Hello,

We build welding and light machining fixtures for sheet-metal plants. We need a pneumatic swing clamp cylinder. Its arm swings in over the part, pulls it down, then rises and swings clear for unloading. We would take 2,000 a year at a middle price.

It fills the 25 mm bore place in our range: 27 mm stroke, right-hand swing of 90 degrees, and a rated pull of 157 N at 5 kg/cm². At least the last 12 mm must be a straight pull. Shop air varies from 4 to 7 kg/cm². Each clamp gets one 5/2 valve and two hoses, and should open or close within a second.

Our plates are already drilled. The clamp must take four M6 socket screws from above or M8 screws from below, on 40 x 20 mm. On upright plates it takes two M8 cross bolts, 40 mm apart and 32 mm above the base. Hoses are M5, and our 4 mm round switches for C-slots must fit. The arm carries our M6 contact screw, about 20 g, 50 mm from the swing axis. The screw must land within 1 mm either side of the same spot, and the fitter must be able to aim the arm in any direction.

The clamp's body has 65 x 40 mm on the plate and 90 mm of height. Fixtures are lifted by hand, so keep each clamp under 0.8 kg.

Expect weld spatter, grinding dust and splashed coolant, about 1,000 cycles a day, and no oil in the air. Our fitters should be able to change seals at the bench.

We know you as a turning and milling shop. This volume can carry one modest outside tool, but no special assembly machine.

Regards,
Fixture purchasing

**Design reasoning**

## What the arm does to the cylinder

The load hangs 50 mm off the rod, so bending matters more than pull.

- A 25 mm bore has 491 mm². The rated 157 N at 5 kg/cm² (0.49 MPa) needs 320 mm² after the rod is taken out. A 16 mm rod leaves 290 mm² and 142 N, which is too little. A 14 mm rod leaves 337 mm² and 165 N.
- At 7 kg/cm² the piston pulls 231 N. The tip then bends the rod with 231 × 50 = 11.6 N m.
- On release the full bore pushes with 491 × 0.686 = 337 N.
- At 4 kg/cm² only 132 N is left to turn the arm while clamping.

## One piston, two motions

| Choice | Taken | Weighed against it | Why the other loses |
|---|---|---|---|
| Source of the swing | cam driven by the stroke | separate rotary actuator | needs its own air lines; there is one valve with two hoses |
| Place of the cam | fixed bar inside the hollow rod | groove outside the rod, follower in the body | at the top stop, 27 mm of groove must still lie below the rod seal, where there is 10.5 mm; the block grows to about 95 mm against 90 |
| Arm seat | 1:2.5 cone | key or flats | fixes the arm's direction, while the cap that holds the cam stops wherever its thread tightens |
| Bore in a 35 mm deep block | 19 mm from the port face, 16 from the rear | centred | the M27 cap thread would break into the switch slots |

I split the stroke into 14 mm straight and 13 mm turning. A longer straight part would tighten the helix.

## The cam and its balls

An 8 mm bar stands in the end cap and enters the rod's 8.3 mm cavity. It has two opposite grooves, and two 3.5 mm balls in the rod's wall run in them. A hard sleeve around the rod keeps the balls in.

The helix turns 91 degrees, eased over 2.5 mm at each end. At its tightest it turns 91 / 10.5 = 8.7 degrees per mm, or 0.151 rad/mm. Seal drag of about 0.2 N m then asks 0.2 × 151 = 30 N of the piston. With friction I estimate 65 N, half of the 132 N available.

If something blocks the arm in mid-turn on release, the cam carries 337 / 151 = 2.2 N m. That is why bar and sleeve are hardened bearing steel. Contact pressure in the groove is then an estimated 4,200 MPa, right at the static limit for ball contacts and still to be tested. In the eased ends, where the groove is nearly straight, a blocked arm wedges the balls harder and takes them over that limit: at half the helix's rate each carries about 1.75 times the load, and the pressure is 4,200 × ∛1.75 = 5,100 MPa. Before release the cam needs larger balls or closer-fitting grooves, or the buyer must agree to a lower pressure on the release line. Until then the arm's path has to stay clear.

Play in the grooves lets the arm move 0.7 degrees each way, or 0.6 mm at the contact screw. It also takes the 91 degrees down to 89.6.

## Guiding the bent rod

A PTFE-lined bush in a removable gland and a PTFE wear band on the piston carry the arm's moment as a couple. Their centres are 43.5 mm apart at the bottom stop and 29.5 mm apart where the straight pull begins. The worst couple is 11,550 / 29.5 = 390 N, which puts 390 / (14 × 10) = 2.8 MPa on the bush. Neither guide needs oil in the air.

The hollow rod, 14 mm outside and 8.3 inside, has a section modulus of about 234 mm³. It sees 11,550 / 234 = 49 MPa in bending, and about 51 where it enters the arm, round the M8 thread.

This couple also costs force. At 5 kg/cm² friction in the guides takes about a tenth, and roughly 142 N reaches the tip. That is for a friction coefficient of 0.03 where the pull begins; PTFE guides can reach 0.1, which would leave 157 / (1 + 2 × 0.1 × 50 / 29.5) = 117 N, so it has to be measured. So before release the buyer has to say whether the 157 N counts on the rod or at the contact screw; at the screw it would take about 5 × 157 / 142 = 5.5 kg/cm², or 6.7 with the higher friction.

## Air in, dirt out

Each M5 port feeds a 2 mm drilling. At 54 mm/s the air moves at 491 × 54 / 3.1 = 8.5 m/s, so the drilling doesn't hold the piston back. A stroke takes 27 / 54 = 0.5 s, set by the fixture's throttles.

The drillings open into shallow reliefs with 20 degree ramps, so no seal drags over a sharp hole on its way in. Both reliefs lie outside the travel of piston seal and wear band. Narrow bosses at both stops let air reach the piston's face. A wiper over the rod seal keeps dust and coolant out.

## Fixing the arm

The cone's half angle is 11.3 degrees, steep enough to let go when the M8 screw is loosened. A slender 1:10 taper, at 2.9 degrees, would jam. The rod ends 1 mm below the washer's seat, so the screw always pulls on the cone.

The arm is 16 mm square, which leaves 0.75 mm of wall on each side of the screw's counterbore. If these walls and those of the socket took the whole moment, they would see about 11,550 / 79 = 150 MPa. The screw's preload adds an estimated 310 MPa on average, still to be tested; the steel yields at about 750.

## Materials and processes at 2,000 a year

One extrusion die is the outside tool that this volume can carry. It brings the two undercut switch slots, which would otherwise be slow work with a small T-cutter. The other made pieces come from bar.

| Piece | Material | Process | What it asks of the shape |
|---|---|---|---|
| Body | aluminium 6061-T6 | extruded, milled, bored, honed, anodised | slots run the full height |
| Piston rod | stainless steel 420 | turned, hardened, ground | a relief between thread and ground seat |
| Cam bar | bearing steel 100Cr6 | turned, grooves milled, hardened, ground | cross hole to locate the grooves |
| Ball sleeve | bearing steel 100Cr6 | turned, tracks milled, hardened, ground | tracks open at both ends |
| Piston, magnet retainer, rod gland | brass C360 | turned | locating faces in one chucking |
| End cap | steel 11SMnPb30 | turned, drilled, zinc plated | blind seat for the cam bar |
| Arm | steel 42CrMo4 | sawn square bar, milled, blackened | flat faces to clamp on |

In aluminium the body weighs about 0.25 kg. In steel it would be 0.7 kg and use up nearly the whole limit.

Seals, O-rings, wiper, bush, wear band, balls, ring magnet, spring pin, screws and lock washer are bought. The clamp has no cables; the customer's switches read the magnet through 2.5 mm of piston clearance and wall.

## Built from below as a cartridge

1. The gland, with bush, seal and O-ring, goes up the bore. A dog-point screw retains it without pressing on it, because pressure there could close the bush on the rod. The wiper goes in from above.
2. Retainer, O-ring, cam bar, balls and sleeve go onto the rod. The piston is screwed on against a 5 mm key in the rod's top end.
3. The cap is pinned to the cam bar, and the whole cartridge is greased, pushed in and screwed home. A set screw locks the cap.
4. The arm is aimed and held while its screw is tightened to 20 N m. Unheld, it would put that torque on the cam.

For new seals, the arm and the cap's lock screw come off, the cap is unscrewed and the cartridge comes out downward. The gland follows once its own screw is out and the old rod seal is picked out. A hooked puller through the 14 mm bush then catches the floor of the 20 mm seal pocket, a ledge of (20 − 16) / 2 = 2 mm outside the bush's own end, which it must not pull on; whether it spares the bush's lining is to be tested. The O-ring inside the piston also asks for the spring pin to be driven out and the piston unscrewed. No special machine is needed.

## Check against the brief

| Target | Verdict |
|---|---|
| 25 mm bore, 27 mm stroke, right-hand 90 degrees | met; 89.6 degrees after play |
| Straight pull of 12 mm | met, 14 mm |
| 157 N at 5 kg/cm² | on the rod, to be tested: 165 N less seal drag; missed at the tip, about 142 N or less |
| Works from 4 to 7 kg/cm² | to be tested; the swing uses about half the pull at 4 |
| One second per stroke | 0.5 s expected, to be tested |
| Reach 50 mm, M6 contact screw | met |
| Lands within 1 mm | to be tested; 0.6 mm each way from the cam, plus play in the guides and give in the spring pin |
| Arm aimed in any direction | met |
| Body within 65 x 40 x 90 mm | met: 55 x 35 x 78.3, over the wiper's lip |
| Under 0.8 kg | met: pieces estimated at 0.55 kg |
| Plate holes, M5 ports | met; the cross holes cut the upright ones, so cross bolts and M6 screws can't be used together |
| 4 mm switches | slots fit; switching to be tested |
| Spatter, dust, coolant, 1,000 cycles a day | to be tested |
| Seals changed at the bench | to be tested; all can be reached, but the gland takes a hooked puller, which must spare the bush's lining |
| One outside tool | met, the extrusion die |
| Middle price | not costed; pieces and work have to be priced before release |

The weak spots are the force lost to guide friction, the cam's contact pressure when the swing is blocked, and the arm's thin walls beside its screw. The last two come with a compact block and an arm that can be aimed freely, but both stay open: the cam needs one of the changes named above, and the arm a fatigue sum at its thinnest wall, or more width than 16 mm. The first waits for the buyer's answer.

design.py (build123d, millimetres) builds the pieces and their assembly, and ends with product, the parts list, where each made piece names the folder of its shop programs. Its other words: bodies: what moves as one, the first standing still; joins: how the copies of a body hold; joints: a tree, each at 0 in the pose drawn; flexible: thin and springy; stops: copies that meet at the end of a range; followers: pushed along until they touch; order: each copy with the way it comes from, and how far; show: about six seconds of the product at work; stands: false if it is held, hung or bolted down; mounted: what a wall, door or bench holds; pushed: stays until it is moved on; carries: the load of its use; yearly: how many are made in a year; spec: the ratings, loads, sizes and flows of such a product; turn: leaves its place by turning; drives: what moves each axis; tools: tool points with their payload; tolerances: datums, sizes and fits that matter, by piece.

FILE: design.py
"""Block-body pneumatic swing clamp: 25 mm bore, 27 mm stroke, right-hand swing of 90 degrees."""
import math

from build123d import *


# The origin is where the rod's axis meets the base. Heights named _Z hold with the piston on its bottom stop.

# Motion
BORE = 25  # H8 when coated
STRAIGHT_STROKE = 14
TURNING_STROKE = 13
STROKE = STRAIGHT_STROKE + TURNING_STROKE
SWING = 90  # anticlockwise from above on release
LIFT = 1.5
SPEED = 54  # mm/s, an estimate; the fixture's exhaust throttles set it
RATED_PULL = 157  # N on the rod at 5 kg/cm2; friction in the guides takes a tenth of it from the tip
PISTON_PULL = 165  # N on the piston's ring of 337 mm2 at 5 kg/cm2
PEAK_PULL = 220  # N on the rod at 7 kg/cm2
TOP_LOAD = 231  # N on the piston's ring at 7 kg/cm2
TOP_BAR = 7

# Body, outside
BODY_W = 55
BODY_D = 35
BODY_H = 78
FRONT_X = -19  # the port face
REAR_X = FRONT_X + BODY_D
MIDDLE_X = FRONT_X + BODY_D / 2
CORNER = 0.5
EDGE = 0.3  # broken edges and small lead-ins
SLOT_PITCH = 7.2  # two undercut slots for 4 mm cylinder switches
SLOT_YS = (SLOT_PITCH / 2, -SLOT_PITCH / 2)
SLOT_MOUTH = 3.2
SLOT_LIP = 1  # leaves behind it the 4.2 round of the C-slot that these switches are made for
SLOT_W = 4.4
SLOT_DEPTH = 4.5
SLOT_R = 0.4
BOLT_PITCH_X = 20
BOLT_PITCH_Y = 40
BOLT_D = 6.5  # for M6 socket screws, ISO 4762
BOLT_HEAD_D = 11
BOLT_HEAD_DEPTH = 7
BOLT_SINK_D = 11.4
FOOT_THREAD = 8  # M8 from below
FOOT_THREAD_DEPTH = 20
FOOT_CORE_D = 6.8
FOOT_CORE_DEPTH = 24
CROSS_D = 8.5  # for M8 bolts through the port face
CROSS_Z = 32
CROSS_YS = (-BOLT_PITCH_Y / 2, BOLT_PITCH_Y / 2)
CROSS_SINK_D = 9
PORT_THREAD = 5  # M5 x 0.8 air ports, ISO 16030
PORT_Y = 11
PORT_FROM_END = 16.5
PORT_ZS = (PORT_FROM_END, BODY_H - PORT_FROM_END)  # release, clamp
PORT_SINK_D = 5.3
PORT_THREAD_DEPTH = 6
PORT_CORE_D = 4.2
PORT_CORE_DEPTH = 8
ORIFICE_D = 2
ORIFICE_DEPTH = 16
WIPER_D = 18
WIPER_DEPTH = 3

# Body, inside
BORE_BARE = BORE + 0.04  # honed so, before the anodising closes it by 0.025
CEILING_Z = 74  # end of the bore
PORT_RELIEF_D = 26.2  # each port opens into a relief, so that no seal touches its edge on the way in
PORT_RELIEF_W = 2.6
SEAL_LEAD_ANGLE = 20  # ISO 3601-2
ROD_HOLE_D = 14.5
CAP_THREAD = 27  # M27 x 1
FINE_PITCH = 1
CAP_SINK_D = 27.3
CAP_TAP_DEPTH = 7
CAP_CORE_D = CAP_THREAD - FINE_PITCH
SEAT_Z = 9  # the cone that leads the seals in and seats the cap starts here
LEAD_ANGLE = 30
LOCK_THREAD = 4  # M4 set screws from the far side, for cap and gland
CAP_LOCK_Z = 7
GLAND_LOCK_Z = 70
LOCK_ZS = (CAP_LOCK_Z, GLAND_LOCK_Z)
LOCK_L = 8
DOG_D = 2.5  # the gland's screw has a dog point, ISO 4028
DOG_L = 2
DOG_CLEAR = 0.2  # it is run in until it touches, backed off a quarter turn and held by thread lock, so that it cannot squeeze the bush
LOCK_CLEAR_D = 4.5
LOCK_CLEAR_DEPTH = 6

# Static O-rings and their grooves
CORD = 1.5
CORD_GROOVE_W = 2
CORD_GROOVE_DEPTH = 1.2
BORE_RING_ID = 22  # on cap and gland
BORE_RING_GROOVE_D = BORE - 2 * CORD_GROOVE_DEPTH

# End cap, tightened to 20 N m
CAP_FOOT_Z = 0.3  # it stays inside the base face
CAP_THREAD_Z = 5.3
CAP_NECK_D = 25.6
CAP_SPIGOT_D = 24.9
CAP_GROOVE_Z = 10.3
CAP_SPIGOT_Z = 13
CAP_BOSS_D = 20
CAP_TOP_Z = 17  # the bottom stop
SPANNER_D = 3  # one pin spanner fits cap and piston
SPANNER_PITCH = 17
SPANNER_HOLES = [(0, SPANNER_PITCH / 2), (0, -SPANNER_PITCH / 2)]
SPANNER_DEPTH = 4
CAM_SEAT_D = 7  # H7
CAM_SEAT_DEPTH = 11.5
CAM_SEAT_CORE_D = 6.8
CAM_SEAT_CORE_DEPTH = 12.5
PIN_D = 3  # spring pin, ISO 8752
PIN_L = 20
PIN_Z = 14.6

# Piston, tightened to 4 N m, with heights from its underside
PISTON_D = 24.6
PISTON_H = 14.5
PISTON_THREAD = 12  # M12 x 1
PISTON_THREAD_H = 6.5
RING_SEAT_D = PISTON_THREAD + 2 * CORD_GROOVE_DEPTH  # takes the ball sleeve, and the O-ring above it
RING_MOUTH_D = 15.3  # the lead-in is wider than the O-ring, which is 15 across
NOSE_D = RING_SEAT_D - 0.1  # on the magnet retainer; it keeps the O-ring out of the lead-in
NOSE_L = 1
RING_SEAT_AT = PISTON_H - NOSE_L - CORD_GROOVE_W
SLEEVE_ID = PISTON_THREAD
SLEEVE_OD = RING_SEAT_D - 0.03
SLEEVE_L = RING_SEAT_AT - PISTON_THREAD_H
SLEEVE_EDGE = 0.2
LAND = 1.1
BAND_AT = 2.4  # the band stays above the lower port's relief
BAND_W = 4  # guide strip, ISO 10766
BAND_T = 1.55
BAND_PLAY = 0.05
BAND_GROOVE_W = 4.1
BAND_GROOVE_D = BORE - 2 * BAND_T - BAND_PLAY
SEAL_W = 2.35
SEAL_GROOVE_W = 2.5
SEAL_GROOVE_D = 18
SEAL_GROOVE_AT = BAND_AT + BAND_GROOVE_W + LAND
MAGNET_OD = 24
MAGNET_ID = 17
MAGNET_T = 3
MAGNET_SEAT_D = 16.8
MAGNET_PLAY = 0.1  # the retainer seats on the piston, not on the brittle magnet
MAGNET_AT = PISTON_H - MAGNET_T - MAGNET_PLAY
RETAINER_D = 24
RETAINER_HOLE_D = 12.1
RETAINER_T = 1.5
RETAINER_EDGE = 0.2  # clears the radius under the rod's shoulder
SHOULDER_Z = CAP_TOP_Z + PISTON_H + RETAINER_T

# Rod gland and guide bush
GLAND_Z = SHOULDER_Z + STROKE  # its underside is the top stop
GLAND_L = CEILING_Z - GLAND_Z
GLAND_D = BORE - 0.04  # slides into the anodised bore
GLAND_BOSS_D = 19
GLAND_BOSS_H = 1
GLAND_STEP_D = 22  # the air from the upper port passes round it
GLAND_STEP_H = 3
GLAND_GROOVE_AT = 5
GLAND_NECK_D = 23  # the lock screw's dog point stands in it, clear of its floor
GLAND_NECK_W = 3.5
GLAND_NECK_AT = GLAND_LOCK_Z - GLAND_Z - GLAND_NECK_W / 2
POCKET_D = 20  # for the rod seal
BUSH_OD = 16  # wrapped bush, ISO 3547, in an H7 seat
BUSH_L = 10
BUSH_LEAD_D = 16.7
BUSH_LEAD_L = 1

# Arm
ARM_Z = 82
ARM_W = 16
ARM_H = 16
ARM_BACK = 10
ARM_FRONT = 56
ARM_FLAT = 11.5  # the top slopes from here to the tip
ARM_TIP_H = 8
ARM_EDGE = 0.4
REACH = 50
TIP_THREAD = 6  # M6 for the contact screw
TIP_SINK_D = 7
HEAD_BORE_D = 14.5
HEAD_BORE_DEPTH = 6.5
SOCKET_DEPTH = ARM_H - HEAD_BORE_DEPTH  # the cone runs through to the counterbore
SLOPE = math.degrees(math.atan2(ARM_H - ARM_TIP_H, ARM_FRONT - ARM_FLAT))

# Arm screw, ISO 4762 M8 x 16, class 12.9, tightened to 20 N m with the arm held, and its DIN 9250 washer
SCREW_D = 8
SCREW_L = 16
SCREW_HEAD_D = 13
SCREW_HEAD_H = 8
SCREW_KEY = 6
SCREW_TURN = 15
WASHER_OD = 13
WASHER_ID = 8.4
WASHER_T = 0.8
WASHER_Z = ARM_Z + ARM_H - HEAD_BORE_DEPTH

# Rod
ROD_D = 14
ROD_RUN_D = ROD_D - 0.03  # ground within the f7 that the bush asks for
ROD_END_Z = CAP_TOP_Z + 0.5
ROD_TOP_Z = ARM_Z + SOCKET_DEPTH - 1  # the rod ends short of the washer, so that the cone always grips
ROD_L = ROD_TOP_Z - ROD_END_Z
CONE_L = 9
TAPER = 1 / 2.5  # steep enough to spare the arm's side walls, and to let go when the screw is loosened
ROD_SEAT_D = PISTON_THREAD - 0.03
ROD_SEAT_L = SHOULDER_Z - ROD_END_Z
ROD_THREAD_L = 5  # as strong as the hollow neck behind it
RELIEF_W = 1.5
RELIEF_D = 10.6
CAVITY_D = 8.3
CAVITY_DEPTH = 40
ROD_TAP_DEPTH = 16.5
ROD_CORE_D = 6.8
ROD_CORE_DEPTH = 19
ROD_KEY = 5  # socket under the thread for an ISO 2936 key, which holds the rod while the piston is tightened
ROD_SOCKET = ROD_KEY + 0.05
ROD_KEY_DEPTH = 24
ROD_PILOT_D = 5.1
ROD_PILOT_DEPTH = 25.5

# Cam bar and balls, packed with EP lithium grease
BALL_D = 3.5  # ISO 3290, grade 10
BALL_HOLE_D = 3.51
BALL_Z = 26.5
BALL_R = 4.5  # from the axis to a ball's centre, when the ball lies in the sleeve's track
TRACK_D = 3.8  # two tracks along the sleeve's bore cradle the balls
TRACK_R = BALL_R + (BALL_D - TRACK_D) / 2
CAM_PLAY = 0.03  # radial, for each ball, gauged to 0.01; the arm has 0.7 degrees of play each way
# The grooves are gothic arches: a driven ball bears on the flank 38 degrees from the root, and clears the rim by 0.08.
ARCH_R = 2
CONTACT_ANGLE = 25  # with no play
ROOT_R = 1.5
FLANK_ANGLE = 45  # from here the flank runs on straight, away from the ball
FLANK_L = 1.2
CAM_SWING = SWING + 1  # the extra degree makes up for the play
CAM_TURN = CAM_SWING / 2  # the pin lies halfway round the helix
GROOVE_OVERRUN = 1.5
BLEND = 2.5  # length over which the helix eases in and out
CAM_STRETCHES = ((STRAIGHT_STROKE, STRAIGHT_STROKE + BLEND), (STRAIGHT_STROKE + BLEND, STROKE - BLEND), (STROKE - BLEND, STROKE))
CAM_D = 8
CAM_FOOT_Z = 6
CAM_TOP_Z = 56.5
CAM_L = CAM_TOP_Z - CAM_FOOT_Z
CAM_TAIL_D = CAM_SEAT_D - 0.06  # the bar rocks a little on its spring pin, and so lines up with the rod
CAM_TAIL_L = CAP_TOP_Z - CAM_FOOT_Z

DRILL_POINT = 118
UP = (Align.CENTER, Align.CENTER, Align.MIN)
BOLTS = [(MIDDLE_X + i * BOLT_PITCH_X / 2, j * BOLT_PITCH_Y / 2) for i, j in ((-1, -1), (1, -1), (1, 1), (-1, 1))]


def point(d):
    """Height of a twist drill's point."""
    return d / 2 / math.tan(math.radians(DRILL_POINT / 2))


def lead(step, angle=LEAD_ANGLE):
    """Length of a lead-in cone over a radial step."""
    return step / math.tan(math.radians(angle))


def seat_z(d):
    """Height at which the cap's cone seat has the diameter d."""
    return SEAT_Z + lead((CAP_CORE_D - d) / 2)


def port_relief(z):
    """The (diameter, z) corners of the relief in the bore at a port."""
    half, ramp = PORT_RELIEF_W / 2, lead((PORT_RELIEF_D - BORE_BARE) / 2, SEAL_LEAD_ANGLE)
    return (BORE_BARE, z - half - ramp), (PORT_RELIEF_D, z - half), (PORT_RELIEF_D, z + half), (BORE_BARE, z + half + ramp)


def ring_lead_in():
    """The (diameter, z) corners of the piston's lead-in for its O-ring."""
    return (RING_MOUTH_D, PISTON_H), (RING_SEAT_D, PISTON_H - lead((RING_MOUTH_D - RING_SEAT_D) / 2, SEAL_LEAD_ANGLE))


def cone_d(z):
    """Diameter of the cone between rod and arm at the height z."""
    return ROD_RUN_D - TAPER * (z - (ROD_TOP_Z - CONE_L))


def socket_d(depth):
    """Diameter of the arm's socket at that depth."""
    return cone_d(ARM_Z + depth)


def cam_turn(rise):
    """Degrees that the rod has turned when it has risen so far from the bottom stop."""
    s = min(max(rise - STRAIGHT_STROKE, 0), TURNING_STROKE)
    rate = CAM_SWING / (TURNING_STROKE - BLEND)
    if s < BLEND:
        return rate * s * s / (2 * BLEND)
    if s > TURNING_STROKE - BLEND:
        return CAM_SWING - rate * (TURNING_STROKE - s) ** 2 / (2 * BLEND)
    return rate * (s - BLEND / 2)


def cam_point(rise):
    """Centre of a ball that lies on both flanks of the first groove at that rise, in the cam bar's coordinates."""
    return Vector(BALL_R - CAM_PLAY, 0, BALL_Z - CAM_FOOT_Z + rise).rotate(Axis.Z, cam_turn(rise) - CAM_TURN)


def cam_plane(rise):
    """The plane square to the first groove at that rise, with its x pointing away from the bar."""
    centre = cam_point(rise)
    way = cam_point(rise + 0.001) - cam_point(rise - 0.001) if STRAIGHT_STROKE < rise < STROKE else Vector(0, 0, 1)
    return Plane(origin=centre, x_dir=(centre.X, centre.Y, 0), z_dir=way)


def arch_point(angle, off=0, on=0):
    """In that plane: the place on a flank so many degrees from the root, or off the flank toward the ball, or on along its tangent."""
    down = Vector(-1, 0)
    centre = down.rotate(Axis.Z, -CONTACT_ANGLE) * (BALL_D / 2 - ARCH_R)
    return centre + Vector(off - ARCH_R, on).rotate(Axis.Z, -angle)


def root_angle():
    """Degrees from the root at which its radius runs into a flank."""
    return math.degrees(math.asin((ARCH_R - BALL_D / 2) * math.sin(math.radians(CONTACT_ANGLE)) / (ARCH_R - ROOT_R)))


def half_section(*corners):
    """Half the section of a round piece or hole, from (diameter, z) corners."""
    with BuildSketch(Plane.XZ, mode=Mode.PRIVATE) as half:
        with BuildLine():
            Polyline(*[(d / 2, z) for d, z in corners], close=True)
        make_face()
    return half.sketch


def drilled(*corners):
    """The room of a drilled hole along +z from its mouth: (diameter, depth) corners, ending in the drill's point."""
    d, depth = corners[-1]
    with BuildPart(mode=Mode.PRIVATE) as hole:
        revolve(half_section((0, corners[0][1]), *corners, (0, depth + point(d))), Axis.Z)
    return hole.part


def sunk(d, sink_d):
    """The corners of a 90 degree countersink at a hole's mouth."""
    return (sink_d, 0), (d, (sink_d - d) / 2)


def fit(d, z, size, ra):
    """The tolerance of a piece's diameter d, at the height z."""
    return {"at": [0, d / 2, z], "size": size, "ra": ra}


def block_outline():
    """The body's outline without its slots, anticlockwise from the near corner of the port face."""
    side = BODY_W / 2
    return [(FRONT_X, CORNER - side), (FRONT_X + CORNER, -side), (REAR_X - CORNER, -side), (REAR_X, CORNER - side),
            (REAR_X, side - CORNER), (REAR_X - CORNER, side), (FRONT_X + CORNER, side), (FRONT_X, side - CORNER)]


def make_body():
    port = drilled(*sunk(PORT_THREAD, PORT_SINK_D), (PORT_THREAD, PORT_THREAD_DEPTH), (PORT_CORE_D, PORT_THREAD_DEPTH), (PORT_CORE_D, PORT_CORE_DEPTH))
    orifice = drilled((ORIFICE_D, 0), (ORIFICE_D, ORIFICE_DEPTH))
    foot = drilled(*sunk(FOOT_THREAD, FOOT_THREAD + 2 * EDGE), (FOOT_THREAD, FOOT_THREAD_DEPTH), (FOOT_CORE_D, FOOT_THREAD_DEPTH), (FOOT_CORE_D, FOOT_CORE_DEPTH))
    lock = drilled((LOCK_CLEAR_D, 0), (LOCK_CLEAR_D, LOCK_CLEAR_DEPTH))
    front = Plane(origin=(FRONT_X, 0, 0), x_dir=(0, 1, 0), z_dir=(1, 0, 0))
    rear = Plane(origin=(REAR_X, 0, 0), x_dir=(0, -1, 0), z_dir=(-1, 0, 0))
    with BuildPart() as body:
        with BuildSketch():
            Polygon(*block_outline(), align=None)
        extrude(amount=BODY_H)
        chamfer(body.edges().filter_by(Plane.XY), EDGE)
        # Switch slots, which the extrusion brings with it
        with BuildSketch():
            with Locations(*[(FRONT_X, y) for y in SLOT_YS]):
                Rectangle(SLOT_DEPTH, SLOT_MOUTH, align=(Align.MIN, Align.CENTER))
                with Locations((SLOT_LIP, 0)):
                    RectangleRounded(SLOT_DEPTH - SLOT_LIP, SLOT_W, SLOT_R, align=(Align.MIN, Align.CENTER))
        extrude(amount=BODY_H, mode=Mode.SUBTRACT)
        # Cap thread, cone seat, bore with its two reliefs, rod hole and wiper recess
        revolve(half_section(
            (0, 0), *sunk(CAP_THREAD, CAP_SINK_D), (CAP_THREAD, CAP_TAP_DEPTH), (CAP_CORE_D, CAP_TAP_DEPTH), (CAP_CORE_D, SEAT_Z),
            (BORE_BARE, seat_z(BORE_BARE)), *port_relief(PORT_ZS[0]), *port_relief(PORT_ZS[1]), (BORE_BARE, CEILING_Z),
            (ROD_HOLE_D, CEILING_Z), (ROD_HOLE_D, BODY_H - WIPER_DEPTH), (WIPER_D, BODY_H - WIPER_DEPTH),
            (WIPER_D, BODY_H - EDGE), (WIPER_D + 2 * EDGE, BODY_H), (0, BODY_H)), Axis.Z, mode=Mode.SUBTRACT)
        # Upright mounting holes: counterbored from above, tapped from below
        with Locations(*[(x, y, BODY_H) for x, y in BOLTS]):
            CounterBoreHole(BOLT_D / 2, BOLT_HEAD_D / 2, BOLT_HEAD_DEPTH)
            CounterSinkHole(BOLT_HEAD_D / 2, BOLT_SINK_D / 2, BOLT_HEAD_DEPTH / 2, 90)
        with Locations(*BOLTS):
            add(foot, mode=Mode.SUBTRACT)
        # Cross mounting holes, countersunk at both faces
        for face in (front, rear):
            with Locations(*[face * Pos(y, CROSS_Z) * Rot(180, 0, 0) for y in CROSS_YS]):
                CounterSinkHole(CROSS_D / 2, CROSS_SINK_D / 2, BODY_D / 2, 90)
        # Air ports and their drillings into the reliefs
        with Locations(*[front * Pos(PORT_Y, z) for z in PORT_ZS]):
            add([port, orifice], mode=Mode.SUBTRACT)
        # Holes for the lock screws, both outside the sealed length of the bore
        with Locations(*[Plane(origin=(0, BODY_W / 2, z), z_dir=(0, -1, 0)) for z in LOCK_ZS]):
            add(lock, mode=Mode.SUBTRACT)
            Cylinder(LOCK_THREAD / 2, BODY_W / 2, align=UP, mode=Mode.SUBTRACT)
    return body.part


def make_end_cap():
    flank = (CAP_THREAD - CAP_NECK_D) / 2
    seat = drilled(*sunk(CAM_SEAT_D, CAM_SEAT_D + EDGE), (CAM_SEAT_D, CAM_SEAT_DEPTH), (CAM_SEAT_CORE_D, CAM_SEAT_DEPTH), (CAM_SEAT_CORE_D, CAM_SEAT_CORE_DEPTH))
    with BuildPart() as cap:
        revolve(half_section(
            (0, CAP_FOOT_Z), (CAP_NECK_D, CAP_FOOT_Z), (CAP_THREAD, CAP_FOOT_Z + flank), (CAP_THREAD, CAP_THREAD_Z - flank), (CAP_NECK_D, CAP_THREAD_Z),
            (CAP_NECK_D, seat_z(CAP_NECK_D)), (CAP_SPIGOT_D, seat_z(CAP_SPIGOT_D)),
            (CAP_SPIGOT_D, CAP_GROOVE_Z), (BORE_RING_GROOVE_D, CAP_GROOVE_Z), (BORE_RING_GROOVE_D, CAP_GROOVE_Z + CORD_GROOVE_W), (CAP_SPIGOT_D, CAP_GROOVE_Z + CORD_GROOVE_W),
            (CAP_SPIGOT_D, CAP_SPIGOT_Z - EDGE), (CAP_SPIGOT_D - 2 * EDGE, CAP_SPIGOT_Z), (CAP_BOSS_D, CAP_SPIGOT_Z),
            (CAP_BOSS_D, CAP_TOP_Z - EDGE), (CAP_BOSS_D - 2 * EDGE, CAP_TOP_Z), (0, CAP_TOP_Z)), Axis.Z)
        # Blind seat for the cam bar, and the pin hole across it
        with Locations(Location((0, 0, CAP_TOP_Z), (180, 0, 0))):
            add(seat, mode=Mode.SUBTRACT)
        with Locations((0, 0, PIN_Z)):
            Cylinder(PIN_D / 2, CAP_THREAD, rotation=(0, 90, 0), mode=Mode.SUBTRACT)
        # Holes for a pin spanner
        with Locations(*[(x, y, CAP_FOOT_Z) for x, y in SPANNER_HOLES]):
            add(drilled((SPANNER_D, 0), (SPANNER_D, SPANNER_DEPTH)), mode=Mode.SUBTRACT)
    return cap.part


def groove_section():
    """A groove's section about the ball's centre: root radius, two arched flanks and their straight run-outs."""
    start, knee, rim = arch_point(root_angle()), arch_point(FLANK_ANGLE), arch_point(FLANK_ANGLE, on=FLANK_L)
    across = lambda p: Vector(p.X, -p.Y)
    with BuildSketch(mode=Mode.PRIVATE) as section:
        with BuildLine():
            RadiusArc(across(start), start, ROOT_R)
            RadiusArc(start, knee, ARCH_R)
            Polyline(knee, rim, across(rim), across(knee))
            RadiusArc(across(knee), across(start), ARCH_R)
        make_face()
    return section.sketch


def cam_groove():
    """The room of one groove: the eased helix, a straight with a round end below it, and a straight out through the top."""
    section, foot = groove_section(), cam_plane(-GROOVE_OVERRUN)
    half = split(section, Plane.XZ, mode=Mode.PRIVATE)
    with BuildPart(mode=Mode.PRIVATE) as groove:
        for start, end in CAM_STRETCHES:
            loft([cam_plane(start + (end - start) * k / 8) * section for k in range(9)])
        extrude(foot * section, STRAIGHT_STROKE + GROOVE_OVERRUN, dir=(0, 0, 1))
        revolve(foot * half, Axis(foot.origin, foot.x_dir), 180)
        extrude(cam_plane(STROKE) * section, CAM_D, dir=(0, 0, 1))
    return groove.part


def make_cam_bar():
    groove = cam_groove()
    with BuildPart() as bar:
        revolve(half_section(
            (0, 0), (CAM_TAIL_D - 2 * CORNER, 0), (CAM_TAIL_D, CORNER), (CAM_TAIL_D, CAM_TAIL_L), (CAM_D, CAM_TAIL_L),
            (CAM_D, CAM_L - CORNER), (CAM_D - 2 * CORNER, CAM_L), (0, CAM_L)), Axis.Z)
        with PolarLocations(0, 2):
            add(groove, mode=Mode.SUBTRACT)
        with Locations((0, 0, PIN_Z - CAM_FOOT_Z)):
            Cylinder(PIN_D / 2, 2 * CAM_D, rotation=(0, 90, 0), mode=Mode.SUBTRACT)
    return bar.part


def make_rod():
    flank = (PISTON_THREAD - RELIEF_D) / 2
    cavity = drilled(*sunk(CAVITY_D, CAVITY_D + 2 * EDGE), (CAVITY_D, CAVITY_DEPTH))
    tapped = drilled(*sunk(SCREW_D, SCREW_D + 2 * EDGE), (SCREW_D, ROD_TAP_DEPTH), (ROD_CORE_D, ROD_TAP_DEPTH), (ROD_CORE_D, ROD_CORE_DEPTH))
    pilot = drilled((ROD_PILOT_D, 0), (ROD_PILOT_D, ROD_PILOT_DEPTH))
    with BuildPart() as rod:
        # Piston thread, relief, piston seat, running diameter and cone
        revolve(half_section(
            (0, 0), (RELIEF_D, 0), (ROD_SEAT_D, flank), (ROD_SEAT_D, ROD_THREAD_L), (RELIEF_D, ROD_THREAD_L), (RELIEF_D, ROD_THREAD_L + RELIEF_W),
            (ROD_SEAT_D - 2 * EDGE, ROD_THREAD_L + RELIEF_W), (ROD_SEAT_D, ROD_THREAD_L + RELIEF_W + EDGE),
            (ROD_SEAT_D, ROD_SEAT_L), (ROD_RUN_D, ROD_SEAT_L), (ROD_RUN_D, ROD_L - CONE_L),
            (cone_d(ROD_TOP_Z - EDGE), ROD_L - EDGE), (cone_d(ROD_TOP_Z) - 2 * EDGE, ROD_L), (0, ROD_L)), Axis.Z)
        # Room for the cam bar, the two ball holes, the arm screw's thread and the key socket under it
        add(cavity, mode=Mode.SUBTRACT)
        with Locations((0, 0, BALL_Z - ROD_END_Z)):
            Cylinder(BALL_HOLE_D / 2, 2 * ROD_D, rotation=(0, 90, 0), mode=Mode.SUBTRACT)
        with Locations(Location((0, 0, ROD_L), (180, 0, 0))):
            add([tapped, pilot], mode=Mode.SUBTRACT)
        with BuildSketch(Plane.XY.offset(ROD_L)):
            RegularPolygon(ROD_SOCKET / 2, 6, major_radius=False)
        extrude(amount=-ROD_KEY_DEPTH, mode=Mode.SUBTRACT)
    return rod.part


def make_piston():
    with BuildPart() as piston:
        revolve(half_section(
            (PISTON_THREAD + 2 * EDGE, 0), (PISTON_D - 2 * EDGE, 0), (PISTON_D, EDGE),
            (PISTON_D, MAGNET_AT - EDGE), (PISTON_D - 2 * EDGE, MAGNET_AT), (MAGNET_SEAT_D, MAGNET_AT),
            (MAGNET_SEAT_D, PISTON_H), *ring_lead_in(), (RING_SEAT_D, PISTON_THREAD_H), (PISTON_THREAD, PISTON_THREAD_H), (PISTON_THREAD, EDGE)), Axis.Z)
        # Grooves for the wear band and the seal
        for d, at, width in ((BAND_GROOVE_D, BAND_AT, BAND_GROOVE_W), (SEAL_GROOVE_D, SEAL_GROOVE_AT, SEAL_GROOVE_W)):
            revolve(half_section((d, at), (BORE, at), (BORE, at + width), (d, at + width)), Axis.Z, mode=Mode.SUBTRACT)
        # Holes for a pin spanner
        with Locations(*SPANNER_HOLES):
            add(drilled((SPANNER_D, 0), (SPANNER_D, SPANNER_DEPTH)), mode=Mode.SUBTRACT)
    return piston.part


def make_ball_sleeve():  # the hard wall that keeps the balls in their grooves
    with BuildPart() as sleeve:
        Cylinder(SLEEVE_OD / 2, SLEEVE_L, align=UP)
        Hole(SLEEVE_ID / 2)
        chamfer(sleeve.edges().filter_by(GeomType.CIRCLE), SLEEVE_EDGE)
        with PolarLocations(TRACK_R, 2):
            Hole(TRACK_D / 2)
    return sleeve.part


def make_magnet_retainer():
    with BuildPart() as retainer:
        revolve(half_section(
            (RETAINER_HOLE_D, -NOSE_L), (NOSE_D, -NOSE_L), (NOSE_D, 0), (RETAINER_D, 0),
            (RETAINER_D, RETAINER_T - EDGE), (RETAINER_D - 2 * EDGE, RETAINER_T),
            (RETAINER_HOLE_D + 2 * RETAINER_EDGE, RETAINER_T), (RETAINER_HOLE_D, RETAINER_T - RETAINER_EDGE)), Axis.Z)
    return retainer.part


def make_rod_gland():
    with BuildPart() as gland:
        revolve(half_section(
            (BUSH_LEAD_D, 0), (GLAND_BOSS_D, 0), (GLAND_BOSS_D, GLAND_BOSS_H), (GLAND_STEP_D, GLAND_BOSS_H), (GLAND_STEP_D, GLAND_STEP_H),
            (GLAND_D, GLAND_STEP_H), (GLAND_D, GLAND_L - CORNER), (GLAND_D - 2 * CORNER, GLAND_L), (POCKET_D + 2 * EDGE, GLAND_L),
            (POCKET_D, GLAND_L - lead(EDGE)), (POCKET_D, BUSH_L), (BUSH_OD, BUSH_L), (BUSH_OD, BUSH_LEAD_L)), Axis.Z)
        # Groove for the O-ring, and the neck for the lock screw on its open-air side
        for d, at, width in ((BORE_RING_GROOVE_D, GLAND_GROOVE_AT, CORD_GROOVE_W), (GLAND_NECK_D, GLAND_NECK_AT, GLAND_NECK_W)):
            revolve(half_section((d, at), (BORE, at), (BORE, at + width), (d, at + width)), Axis.Z, mode=Mode.SUBTRACT)
    return gland.part


def arm_top(x):
    """Height of the arm's top above its underside at x."""
    return ARM_H - max(-x - ARM_FLAT, 0) * math.tan(math.radians(SLOPE))


def make_arm():
    with BuildPart() as arm:
        with BuildSketch(Plane.XZ):
            Polygon((-ARM_FRONT, 0), (ARM_BACK, 0), (ARM_BACK, ARM_H), (-ARM_FLAT, ARM_H), (-ARM_FRONT, ARM_TIP_H), align=None)
        extrude(amount=ARM_W / 2, both=True)
        crease = arm.edges().filter_by(Axis.Y).filter_by_position(Axis.X, -ARM_FLAT - 1, -ARM_FLAT + 1)
        chamfer([e for e in arm.edges() if e not in crease], ARM_EDGE)
        # Counterbore for the screw's head, and the cone socket under it
        with Locations((0, 0, ARM_H)):
            Hole(HEAD_BORE_D / 2, HEAD_BORE_DEPTH)
        revolve(half_section(
            (0, 0), (socket_d(EDGE) + 2 * EDGE, 0), (socket_d(EDGE), EDGE),
            (socket_d(SOCKET_DEPTH), SOCKET_DEPTH), (0, SOCKET_DEPTH)), Axis.Z, mode=Mode.SUBTRACT)
        # Tip hole, countersunk square to each face
        with Locations(Location((-REACH, 0, 0), (180, 0, 0))):
            CounterSinkHole(TIP_THREAD / 2, TIP_THREAD / 2 + EDGE, None, 90)
        with Locations(Location((-REACH, 0, arm_top(-REACH)), (0, -SLOPE, 0))):
            Cone(0, TIP_SINK_D / 2, TIP_SINK_D / 2, align=(Align.CENTER, Align.CENTER, Align.MAX), mode=Mode.SUBTRACT)
    return arm.part


# Bought pieces

def make_arm_screw():
    socket_depth = 4.4
    with BuildPart() as screw:
        Cylinder(SCREW_HEAD_D / 2, SCREW_HEAD_H, align=UP)
        fillet(screw.edges().sort_by(Axis.Z)[-1], 1)
        Cylinder(SCREW_D / 2, SCREW_L, align=(Align.CENTER, Align.CENTER, Align.MAX))
        chamfer(screw.edges().sort_by(Axis.Z)[0], 0.6)
        with BuildSketch(Plane.XY.offset(SCREW_HEAD_H)):
            RegularPolygon(SCREW_KEY / 2, 6, major_radius=False)
        extrude(amount=-socket_depth, mode=Mode.SUBTRACT)
        revolve(half_section((0, SCREW_HEAD_H), (SCREW_KEY + 1.6, SCREW_HEAD_H), (0, SCREW_HEAD_H - 2.4)), Axis.Z, mode=Mode.SUBTRACT)
    return screw.part


def make_lock_washer():  # drawn pressed flat
    with BuildPart() as washer:
        Cylinder(WASHER_OD / 2, WASHER_T, align=UP)
        Hole(WASHER_ID / 2)
    return washer.part


def make_lock_screw():
    with BuildPart() as screw:
        Cylinder(LOCK_THREAD / 2, LOCK_L, align=(Align.CENTER, Align.CENTER, Align.MAX))
        chamfer(screw.edges().sort_by(Axis.Z)[0], 0.5)
        with BuildSketch():
            RegularPolygon(LOCK_THREAD / 4, 6, major_radius=False)
        extrude(amount=-2.3, mode=Mode.SUBTRACT)
    return screw.part


def make_gland_lock_screw():
    with BuildPart() as screw:
        Cylinder(LOCK_THREAD / 2, LOCK_L - DOG_L, align=(Align.CENTER, Align.CENTER, Align.MAX))
        chamfer(screw.edges().sort_by(Axis.Z)[0], 0.5)
        Cylinder(DOG_D / 2, LOCK_L, align=(Align.CENTER, Align.CENTER, Align.MAX))
        with BuildSketch():
            RegularPolygon(LOCK_THREAD / 4, 6, major_radius=False)
        extrude(amount=-2.3, mode=Mode.SUBTRACT)
    return screw.part


def make_cam_pin():
    wall, taper, slot = 0.6, 0.6, 0.36
    with BuildPart() as pin:
        Cylinder(PIN_D / 2, PIN_L)
        chamfer(pin.edges().filter_by(GeomType.CIRCLE), taper, wall / 2, reference=pin.faces().filter_by(GeomType.CYLINDER)[0])
        Hole(PIN_D / 2 - wall)
        with Locations((0, -PIN_D / 2, 0)):
            Box(slot, PIN_D, PIN_L, mode=Mode.SUBTRACT)
    return pin.part


def make_guide_bush():  # drawn as pressed in; it is sold oversize
    with BuildPart() as bush:
        Cylinder(BUSH_OD / 2, BUSH_L, align=UP)
        Hole(ROD_D / 2)
        chamfer(bush.edges().filter_by(GeomType.CIRCLE), 0.2)
        with Locations((0, -BUSH_OD / 2, 0)):
            Box(0.2, BUSH_OD / 2, BUSH_L, align=UP, mode=Mode.SUBTRACT)  # its joint, out of the arm's plane
    return bush.part


def make_ball():
    with BuildPart() as ball:
        Sphere(BALL_D / 2)
    return ball.part


def make_magnet():
    with BuildPart() as magnet:
        Cylinder(MAGNET_OD / 2, MAGNET_T, align=UP)
        Hole(MAGNET_ID / 2)
        chamfer(magnet.edges().filter_by(GeomType.CIRCLE), EDGE)
    return magnet.part


def make_wear_band():
    with BuildPart() as band:
        Cylinder(BAND_GROOVE_D / 2 + BAND_T, BAND_W, align=UP)
        Hole(BAND_GROOVE_D / 2)
        with Locations(Location((0, -BORE / 2, BAND_W / 2), (0, 30, 0))):
            Box(1, 4 * BAND_T, 3 * BAND_W, mode=Mode.SUBTRACT)  # the slanting split
    return band.part


def o_ring(bore, cord):
    with BuildPart() as ring:
        Torus((bore + cord) / 2, cord / 2)
    return ring.part


def make_piston_seal():  # two round beads on a sprung waist, at their free size
    inner, outer, bead, waist = SEAL_GROOVE_D - 0.3, BORE + 0.6, 1.8, 1.2
    with BuildPart() as seal:
        with BuildSketch(Plane.XZ):
            with Locations(((inner + SEAL_W) / 2, 0)):
                Circle(SEAL_W / 2)
            with Locations(((outer - bead) / 2, 0)):
                Circle(bead / 2)
            with Locations(((inner + outer) / 4, 0)):
                Rectangle(bead, waist)
        revolve(axis=Axis.Z)
    return seal.part


def make_piston_o_ring():
    return o_ring(PISTON_THREAD, CORD)


def make_cap_o_ring():
    return o_ring(BORE_RING_ID, CORD)


def make_gland_o_ring():
    return o_ring(BORE_RING_ID, CORD)


def make_rod_seal():  # a U-cup with its heel at z = 0 and its lips down, at their free size
    height, lip, middle = 3.5, 0.4, (ROD_D + POCKET_D) / 2
    with BuildPart() as seal:
        revolve(half_section(
            (ROD_D + lip, 0), (POCKET_D - lip, 0), (POCKET_D - lip, -height / 3), (POCKET_D + lip, lip - height), (POCKET_D - lip, -height), (middle + 1.4, -height),
            (middle, -height / 2), (middle - 1.4, -height), (ROD_D + lip, -height), (ROD_D - lip, lip - height), (ROD_D + lip, -height / 3)), Axis.Z)
    return seal.part


def make_wiper():
    rim, crown_d, lip, oversize = 2.2, 16.6, 0.3, 0.25
    with BuildPart() as wiper:
        revolve(half_section(
            (ROD_D + 1.5, 0), (WIPER_D - 2 * lip, 0), (WIPER_D + oversize, lip), (WIPER_D + oversize, rim), (crown_d + lip, rim), (crown_d, WIPER_DEPTH - lip),
            (ROD_D + 2 * lip, WIPER_DEPTH + lip), (ROD_D - lip, WIPER_DEPTH + lip), (ROD_D - lip, WIPER_DEPTH - lip), (ROD_D + 1.5, rim / 2)), Axis.Z)
    return wiper.part

PISTON_Z = CAP_TOP_Z + LIFT
TIP = [-REACH, 0, ARM_Z + LIFT]

if __name__ == "__main__":
    ball = make_ball()
    assembly = Compound(children=[
        Location((0, 0, 0)) * make_body(),  # Body-1
        Location((0, 0, BODY_H - WIPER_DEPTH)) * make_wiper(),  # Wiper-1
        Location((0, 0, GLAND_Z)) * make_rod_gland(),  # Rod gland-1
        Location((0, 0, CEILING_Z)) * make_rod_seal(),  # Rod seal-1
        Location((0, 0, GLAND_Z)) * make_guide_bush(),  # Guide bush-1
        Location((0, 0, GLAND_Z + GLAND_GROOVE_AT + CORD_GROOVE_W / 2)) * make_gland_o_ring(),  # Gland O-ring-1
        Location((0, GLAND_NECK_D / 2 + DOG_CLEAR + LOCK_L, GLAND_LOCK_Z), (-90, 0, 0)) * make_gland_lock_screw(),  # Gland lock screw-1
        Location((0, 0, 0), (0, 0, CAM_TURN)) * make_end_cap(),  # End cap-1
        Location((0, 0, CAP_GROOVE_Z + CORD_GROOVE_W / 2)) * make_cap_o_ring(),  # Cap O-ring-1
        Location((0, CAP_NECK_D / 2 + LOCK_L, CAP_LOCK_Z), (-90, 0, 0)) * make_lock_screw(),  # Cap lock screw-1
        Location((0, 0, CAM_FOOT_Z), (0, 0, CAM_TURN)) * make_cam_bar(),  # Cam bar-1
        Location((0, 0, PIN_Z), (90, 90 + CAM_TURN, 0)) * make_cam_pin(),  # Cam pin-1
        Location((0, 0, ROD_END_Z + LIFT)) * make_rod(),  # Piston rod-1
        *[Location((side * BALL_R, 0, BALL_Z + LIFT)) * ball for side in (1, -1)],  # Cam ball
        Location((0, 0, PISTON_Z + PISTON_THREAD_H)) * make_ball_sleeve(),  # Ball sleeve-1
        Location((0, 0, PISTON_Z)) * make_piston(),  # Piston-1
        Location((0, 0, PISTON_Z + BAND_AT + (BAND_GROOVE_W - BAND_W) / 2)) * make_wear_band(),  # Wear band-1
        Location((0, 0, PISTON_Z + SEAL_GROOVE_AT + SEAL_GROOVE_W / 2)) * make_piston_seal(),  # Piston seal-1
        Location((0, 0, PISTON_Z + MAGNET_AT)) * make_magnet(),  # Magnet-1
        Location((0, 0, PISTON_Z + RING_SEAT_AT + CORD_GROOVE_W / 2)) * make_piston_o_ring(),  # Piston O-ring-1
        Location((0, 0, PISTON_Z + PISTON_H)) * make_magnet_retainer(),  # Magnet retainer-1
        Location((0, 0, ARM_Z + LIFT)) * make_arm(),  # Arm-1
        Location((0, 0, WASHER_Z + LIFT)) * make_lock_washer(),  # Lock washer-1
        Location((0, 0, WASHER_Z + WASHER_T + LIFT), (0, 0, SCREW_TURN)) * make_arm_screw(),  # Arm screw-1
    ])

BELOW, ABOVE = [0, 0, -1], [0, 0, 1]
MEDIUM, FINE = "ISO 2768-mK", "ISO 2768-fH"

product = {
    "name": "Pneumatic swing clamp cylinder, 25 mm bore",
    "yearly": 2000,
    "pieces": {
        "Body": {"folder": "body", "material": "aluminium 6061-T6", "finish": "#57505f anodised aluminium",
                 "threads": [{"male": False, "d": CAP_THREAD, "pitch": FINE_PITCH, "from": [0, 0, 0], "to": [0, 0, CAP_TAP_DEPTH]}]},
        "End cap": {"folder": "end_cap", "material": "free-cutting steel 11SMnPb30", "finish": "zinc steel",
                    "threads": [{"male": True, "d": CAP_THREAD, "pitch": FINE_PITCH, "from": [0, 0, CAP_FOOT_Z], "to": [0, 0, CAP_THREAD_Z]}]},
        "Cam bar": {"folder": "cam_bar", "material": "bearing steel 100Cr6", "finish": "ground steel"},
        "Piston rod": {"folder": "piston_rod", "material": "stainless steel 420", "finish": "polished stainless steel",
                       "threads": [{"male": True, "d": PISTON_THREAD, "pitch": FINE_PITCH, "from": [0, 0, 0], "to": [0, 0, ROD_THREAD_L]}]},
        "Piston": {"folder": "piston", "material": "brass C360", "finish": "brass",
                   "threads": [{"male": False, "d": PISTON_THREAD, "pitch": FINE_PITCH, "from": [0, 0, 0], "to": [0, 0, PISTON_THREAD_H]}]},
        "Magnet retainer": {"folder": "magnet_retainer", "material": "brass C360", "finish": "brass"},
        "Ball sleeve": {"folder": "ball_sleeve", "material": "bearing steel 100Cr6", "finish": "ground steel"},
        "Rod gland": {"folder": "rod_gland", "material": "brass C360", "finish": "brass"},
        "Arm": {"folder": "arm", "material": "alloy steel 42CrMo4", "finish": "#686472 blackened steel"},
        "Arm screw": {"bought": f"ISO4762 M{SCREW_D}x{SCREW_L}", "finish": "#55505f blackened steel"},
        "Lock washer": {"bought": "ribbed spring lock washer M8, DIN 9250 S, 8.4 x 13 x 0.8", "material": "spring steel", "finish": "blackened steel", "grams": 0.5},
        "Cap lock screw": {"bought": f"ISO4026 M{LOCK_THREAD}x{LOCK_L}", "finish": "blackened steel"},
        "Gland lock screw": {"bought": f"dog point set screw ISO 4028 M{LOCK_THREAD} x {LOCK_L}, 45H", "material": "steel", "finish": "blackened steel", "grams": 0.5,
                             "threads": [{"male": True, "d": LOCK_THREAD, "pitch": 0.7, "from": [0, 0, 0], "to": [0, 0, DOG_L - LOCK_L]}]},
        "Guide bush": {"bought": "wrapped composite bush 14 x 16 x 10", "material": "mild steel strip with sintered bronze and PTFE lining", "finish": "tin-plated steel", "grams": 3.5},
        "Cam pin": {"bought": "slotted spring pin ISO 8752 3 x 20, heavy duty, 6.32 kN", "material": "spring steel", "finish": "oiled spring steel", "grams": 0.67, "flexible": True},
        "Cam ball": {"bought": f"BALL {BALL_D}"},
        "Magnet": {"bought": "ring magnet 24 x 17 x 3, magnetised along, bonded neodymium", "material": "bonded neodymium magnet", "finish": "dark grey", "grams": 4},
        "Wear band": {"bought": "split piston guide ring for a 25 bore, 4 x 1.55, bronze-filled PTFE", "material": "PTFE", "finish": "brown plastic", "grams": 1.4, "flexible": True},
        "Piston seal": {"bought": "double-acting pneumatic piston seal 25 x 18 x 2.35, nitrile, 12 bar", "material": "rubber NBR", "finish": "black rubber", "grams": 0.5},
        "Piston O-ring": {"bought": f"ORING {PISTON_THREAD}x{CORD}", "material": "rubber NBR"},
        "Cap O-ring": {"bought": f"ORING {BORE_RING_ID}x{CORD}", "material": "rubber NBR"},
        "Gland O-ring": {"bought": f"ORING {BORE_RING_ID}x{CORD}", "material": "rubber NBR"},
        "Rod seal": {"bought": "pneumatic rod seal 14 x 20 x 3.5, nitrile U-cup, 16 bar", "material": "rubber NBR", "finish": "black rubber", "grams": 0.5},
        "Wiper": {"bought": "press-in rod wiper 14 x 18 x 3, nitrile over a steel ring", "material": "rubber NBR", "finish": "black rubber", "grams": 0.6},
    },
    "bodies": {
        "body": ["Body-1"],
        "plunger": ["Piston rod-1", "Cam ball-1", "Cam ball-2", "Ball sleeve-1", "Piston-1", "Wear band-1", "Piston seal-1", "Magnet-1", "Piston O-ring-1",
                    "Magnet retainer-1", "Arm-1", "Lock washer-1", "Arm screw-1"],
    },
    "joins": [["Guide bush-1", "Rod gland-1", "press"], ["Wiper-1", "Body-1", "press"],
              ["Cam pin-1", "End cap-1", "press"], ["Cam pin-1", "Cam bar-1", "press"],
              ["Piston-1", "Piston rod-1", "glue"], ["Cap lock screw-1", "Body-1", "glue"], ["Gland lock screw-1", "Body-1", "glue"]],  # medium thread lock
    # Two coaxial axes: the air drives stroke.slide, and the cam grooves push stroke.turn round in its upper 13 mm.
    "joints": [{"name": "stroke", "type": "turn-slide", "on": "body", "moves": "plunger", "at": [0, 0, GLAND_Z + BUSH_L / 2], "axis": ABOVE,
                "range": {"slide": [-LIFT, STROKE - LIFT], "turn": [0, CAM_SWING]}}],
    "followers": [{"joint": "stroke.turn", "between": [ball, "Cam bar-1"], "pushed": True} for ball in ("Cam ball-1", "Cam ball-2")],
    "stops": [{"joint": "stroke.slide", "at": -LIFT, "between": ["Piston-1", "End cap-1"]},
              {"joint": "stroke.slide", "at": STROKE - LIFT, "between": ["Magnet retainer-1", "Rod gland-1"]}],
    # Supply: shop air at 4 to 7 kg/cm2 from the fixture's 5/2 valve; the upper port clamps, the lower releases.
    # The clamp has no electrics: optional switches in the two slots read the piston's magnet.
    # The piston is the one drive; the turn has none of its own, but is taken from the stroke by the cam.
    "drives": [{"joint": "stroke.slide", "by": ["Body-1", "Piston-1"], "rated": RATED_PULL, "peak": PEAK_PULL, "speed": SPEED}],
    "tools": [{"on": "Arm-1", "at": TIP, "payload_kg": 0.02}],  # an estimate for the user's contact screw and nut
    # Bore, seals, balls, grooves and tracks are greased as they go in.
    "order": [
        {"put": ["Body-1"]},
        {"group": "gland", "steps": [
            {"put": ["Rod gland-1"]},
            {"put": ["Guide bush-1"], "from": BELOW, "travel": 14},
            {"put": ["Rod seal-1"], "from": ABOVE, "travel": 8},
            {"put": ["Gland O-ring-1"], "from": BELOW, "travel": 10}]},
        {"put": ["@gland"], "from": BELOW, "travel": 80},
        {"put": ["Gland lock screw-1"], "from": [0, 1, 0], "travel": 20},  # in until it touches, then a quarter turn back
        {"put": ["Wiper-1"], "from": ABOVE, "travel": 10},
        {"group": "piston", "steps": [
            {"put": ["Piston-1"]},
            {"put": ["Piston seal-1"], "from": ABOVE, "travel": 12},
            {"put": ["Wear band-1"], "from": BELOW, "travel": 10},
            {"put": ["Magnet-1"], "from": ABOVE, "travel": 8}]},
        {"group": "cap", "steps": [
            {"put": ["End cap-1"]},
            {"put": ["Cap O-ring-1"], "from": ABOVE, "travel": 12}]},
        {"group": "cartridge", "steps": [
            {"put": ["Piston rod-1"]},
            {"put": ["Magnet retainer-1"], "from": BELOW, "travel": 20},
            {"put": ["Piston O-ring-1"], "from": BELOW, "travel": 20},
            {"put": ["Cam bar-1"], "from": BELOW, "travel": 45},
            {"put": ["Cam ball-1"], "from": [1, 0, 0], "travel": 12},
            {"put": ["Cam ball-2"], "from": [-1, 0, 0], "travel": 12},
            {"put": ["Ball sleeve-1"], "from": BELOW, "travel": 28},  # its tracks go over the balls
            {"put": ["@piston"], "from": BELOW, "travel": 32},
            {"put": ["@cap"], "from": BELOW, "travel": 16},
            {"put": ["Cam pin-1"], "from": list(Vector(1, 0, 0).rotate(Axis.Z, CAM_TURN)), "travel": 25}]},
        {"put": ["@cartridge"], "from": BELOW, "travel": 95},
        {"put": ["Cap lock screw-1"], "from": [0, 1, 0], "travel": 20},
        {"put": ["Arm-1"], "from": ABOVE, "travel": 12},  # aimed against a fence on the body's side; the cone lets the user set any direction
        {"put": ["Lock washer-1"], "from": ABOVE, "travel": 12},
        {"put": ["Arm screw-1"], "from": ABOVE, "travel": 28},
    ],
    "show": [{"move": {"stroke.slide": STRAIGHT_STROKE - LIFT}, "seconds": 0.8, "steady": True},
             {"move": {"stroke.slide": STROKE - LIFT}, "seconds": 2.2, "steady": True},
             {"move": {"stroke.slide": STROKE - LIFT}, "seconds": 0.4},
             {"move": {"stroke.slide": STRAIGHT_STROKE - LIFT}, "seconds": 2.2, "steady": True},
             {"move": {"stroke.slide": -LIFT}, "seconds": 0.9, "steady": True}],
    "carries": [{"on": ["Arm-1"], "newtons": RATED_PULL, "way": ABOVE}],
    "stands": False,
    "mounted": ["Body-1"],
    # Least plays: sleeve on rod and in piston 0.02; with the bore coated, gland 0.03, wear band 0.04 and cap 0.08.
    "tolerances": {
        "Body": {"general": MEDIUM, "datums": [[0, BOLT_PITCH_Y / 2, 0], [BORE_BARE / 2, 0, CROSS_Z]],
                 "features": [fit(BORE_BARE, CROSS_Z, "js7", 0.4), *(fit(BORE_BARE, z, "js7", 0.8) for z in (CAP_GROOVE_Z + 1, GLAND_Z + GLAND_GROOVE_AT + 1))]},
        "Piston rod": {"general": FINE, "features": [
            fit(ROD_RUN_D, ROD_L / 2, "js5", 0.2), fit(ROD_SEAT_D, ROD_SEAT_L - 2, "js6", 0.4),
            {"at": [(CAVITY_D + ROD_SEAT_D) / 4, 0, BALL_Z - ROD_END_Z + BALL_HOLE_D / 2], "size": "H6", "position": 0.02, "ra": 0.4}]},
        "Ball sleeve": {"general": FINE, "features": [
            fit(SLEEVE_OD, SLEEVE_L / 2, "js6", 0.4), fit(SLEEVE_ID, SLEEVE_L / 2, "H6", 0.4),
            *({"at": [side * (TRACK_R + TRACK_D / 2), 0, SLEEVE_L / 2], "size": "js6", "position": 0.01, "ra": 0.2} for side in (1, -1))]},
        "Piston": {"general": FINE, "features": [
            fit(RING_SEAT_D, RING_SEAT_AT, "H8", 0.8), fit(BAND_GROOVE_D, BAND_AT + 1, "js7", 1.6), fit(SEAL_GROOVE_D, SEAL_GROOVE_AT + 1, "h9", 0.8), fit(PISTON_D, BAND_AT / 2, "h10", 1.6)]},
        "Magnet retainer": {"general": FINE, "features": [fit(RETAINER_HOLE_D, 0, "H10", 1.6), fit(NOSE_D, -NOSE_L / 2, "h10", 1.6)]},
        "Rod gland": {"general": FINE, "features": [
            fit(BUSH_OD, BUSH_L / 2, "H7", 0.8), *(fit(GLAND_D, z, "js7", 0.8) for z in (GLAND_GROOVE_AT - 1, GLAND_NECK_AT - 0.5, GLAND_L - 1)),
            fit(BORE_RING_GROOVE_D, GLAND_GROOVE_AT + 1, "h9", 0.8), fit(POCKET_D, BUSH_L + 2, "H9", 0.8)]},
        "End cap": {"general": FINE, "features": [
            *(fit(CAP_SPIGOT_D, z, "js9", 1.6) for z in (CAP_GROOVE_Z - 0.2, CAP_SPIGOT_Z - 0.5)),
            fit(BORE_RING_GROOVE_D, CAP_GROOVE_Z + 1, "h9", 0.8), fit(CAM_SEAT_D, CAP_GROOVE_Z, "H7", 0.8)]},
        "Cam bar": {"general": FINE, "features": [fit(CAM_TAIL_D, CAM_TAIL_L / 3, "js7", 0.8), fit(CAM_D, CAM_TAIL_L + 2, "h7", 0.4)]},
        "Arm": {"general": MEDIUM},  # its cone and the rod's are gauged: 0.2 on the height, and blue over three quarters of the face
    },
    "spec": {
        "grams": 700,
        "size": [ARM_FRONT + REAR_X, BODY_W, None],
        "mates": [["Body-1", "M5"], ["Body-1", "M8"], ["Arm-1", "M6"]],
        "loads": [{"on": "Arm-1", "newtons": TOP_LOAD, "way": ABOVE, "at": TIP}, {"in": "Body-1", "bar": TOP_BAR}],
        "work": [{"drive": "stroke.slide", "by": "fluid", "out": "stroke.slide", "travel": STROKE, "newtons": RATED_PULL, "rated": PISTON_PULL}],
        "flows": [{"of": "air", "bar": TOP_BAR, "in": [FRONT_X + 2, PORT_Y, z], "out": [-(BORE + CAP_BOSS_D) / 4, 0, z - drop], "bore": ORIFICE_D}
                  for z, drop in zip(PORT_ZS, (0, 5))],
    },
}
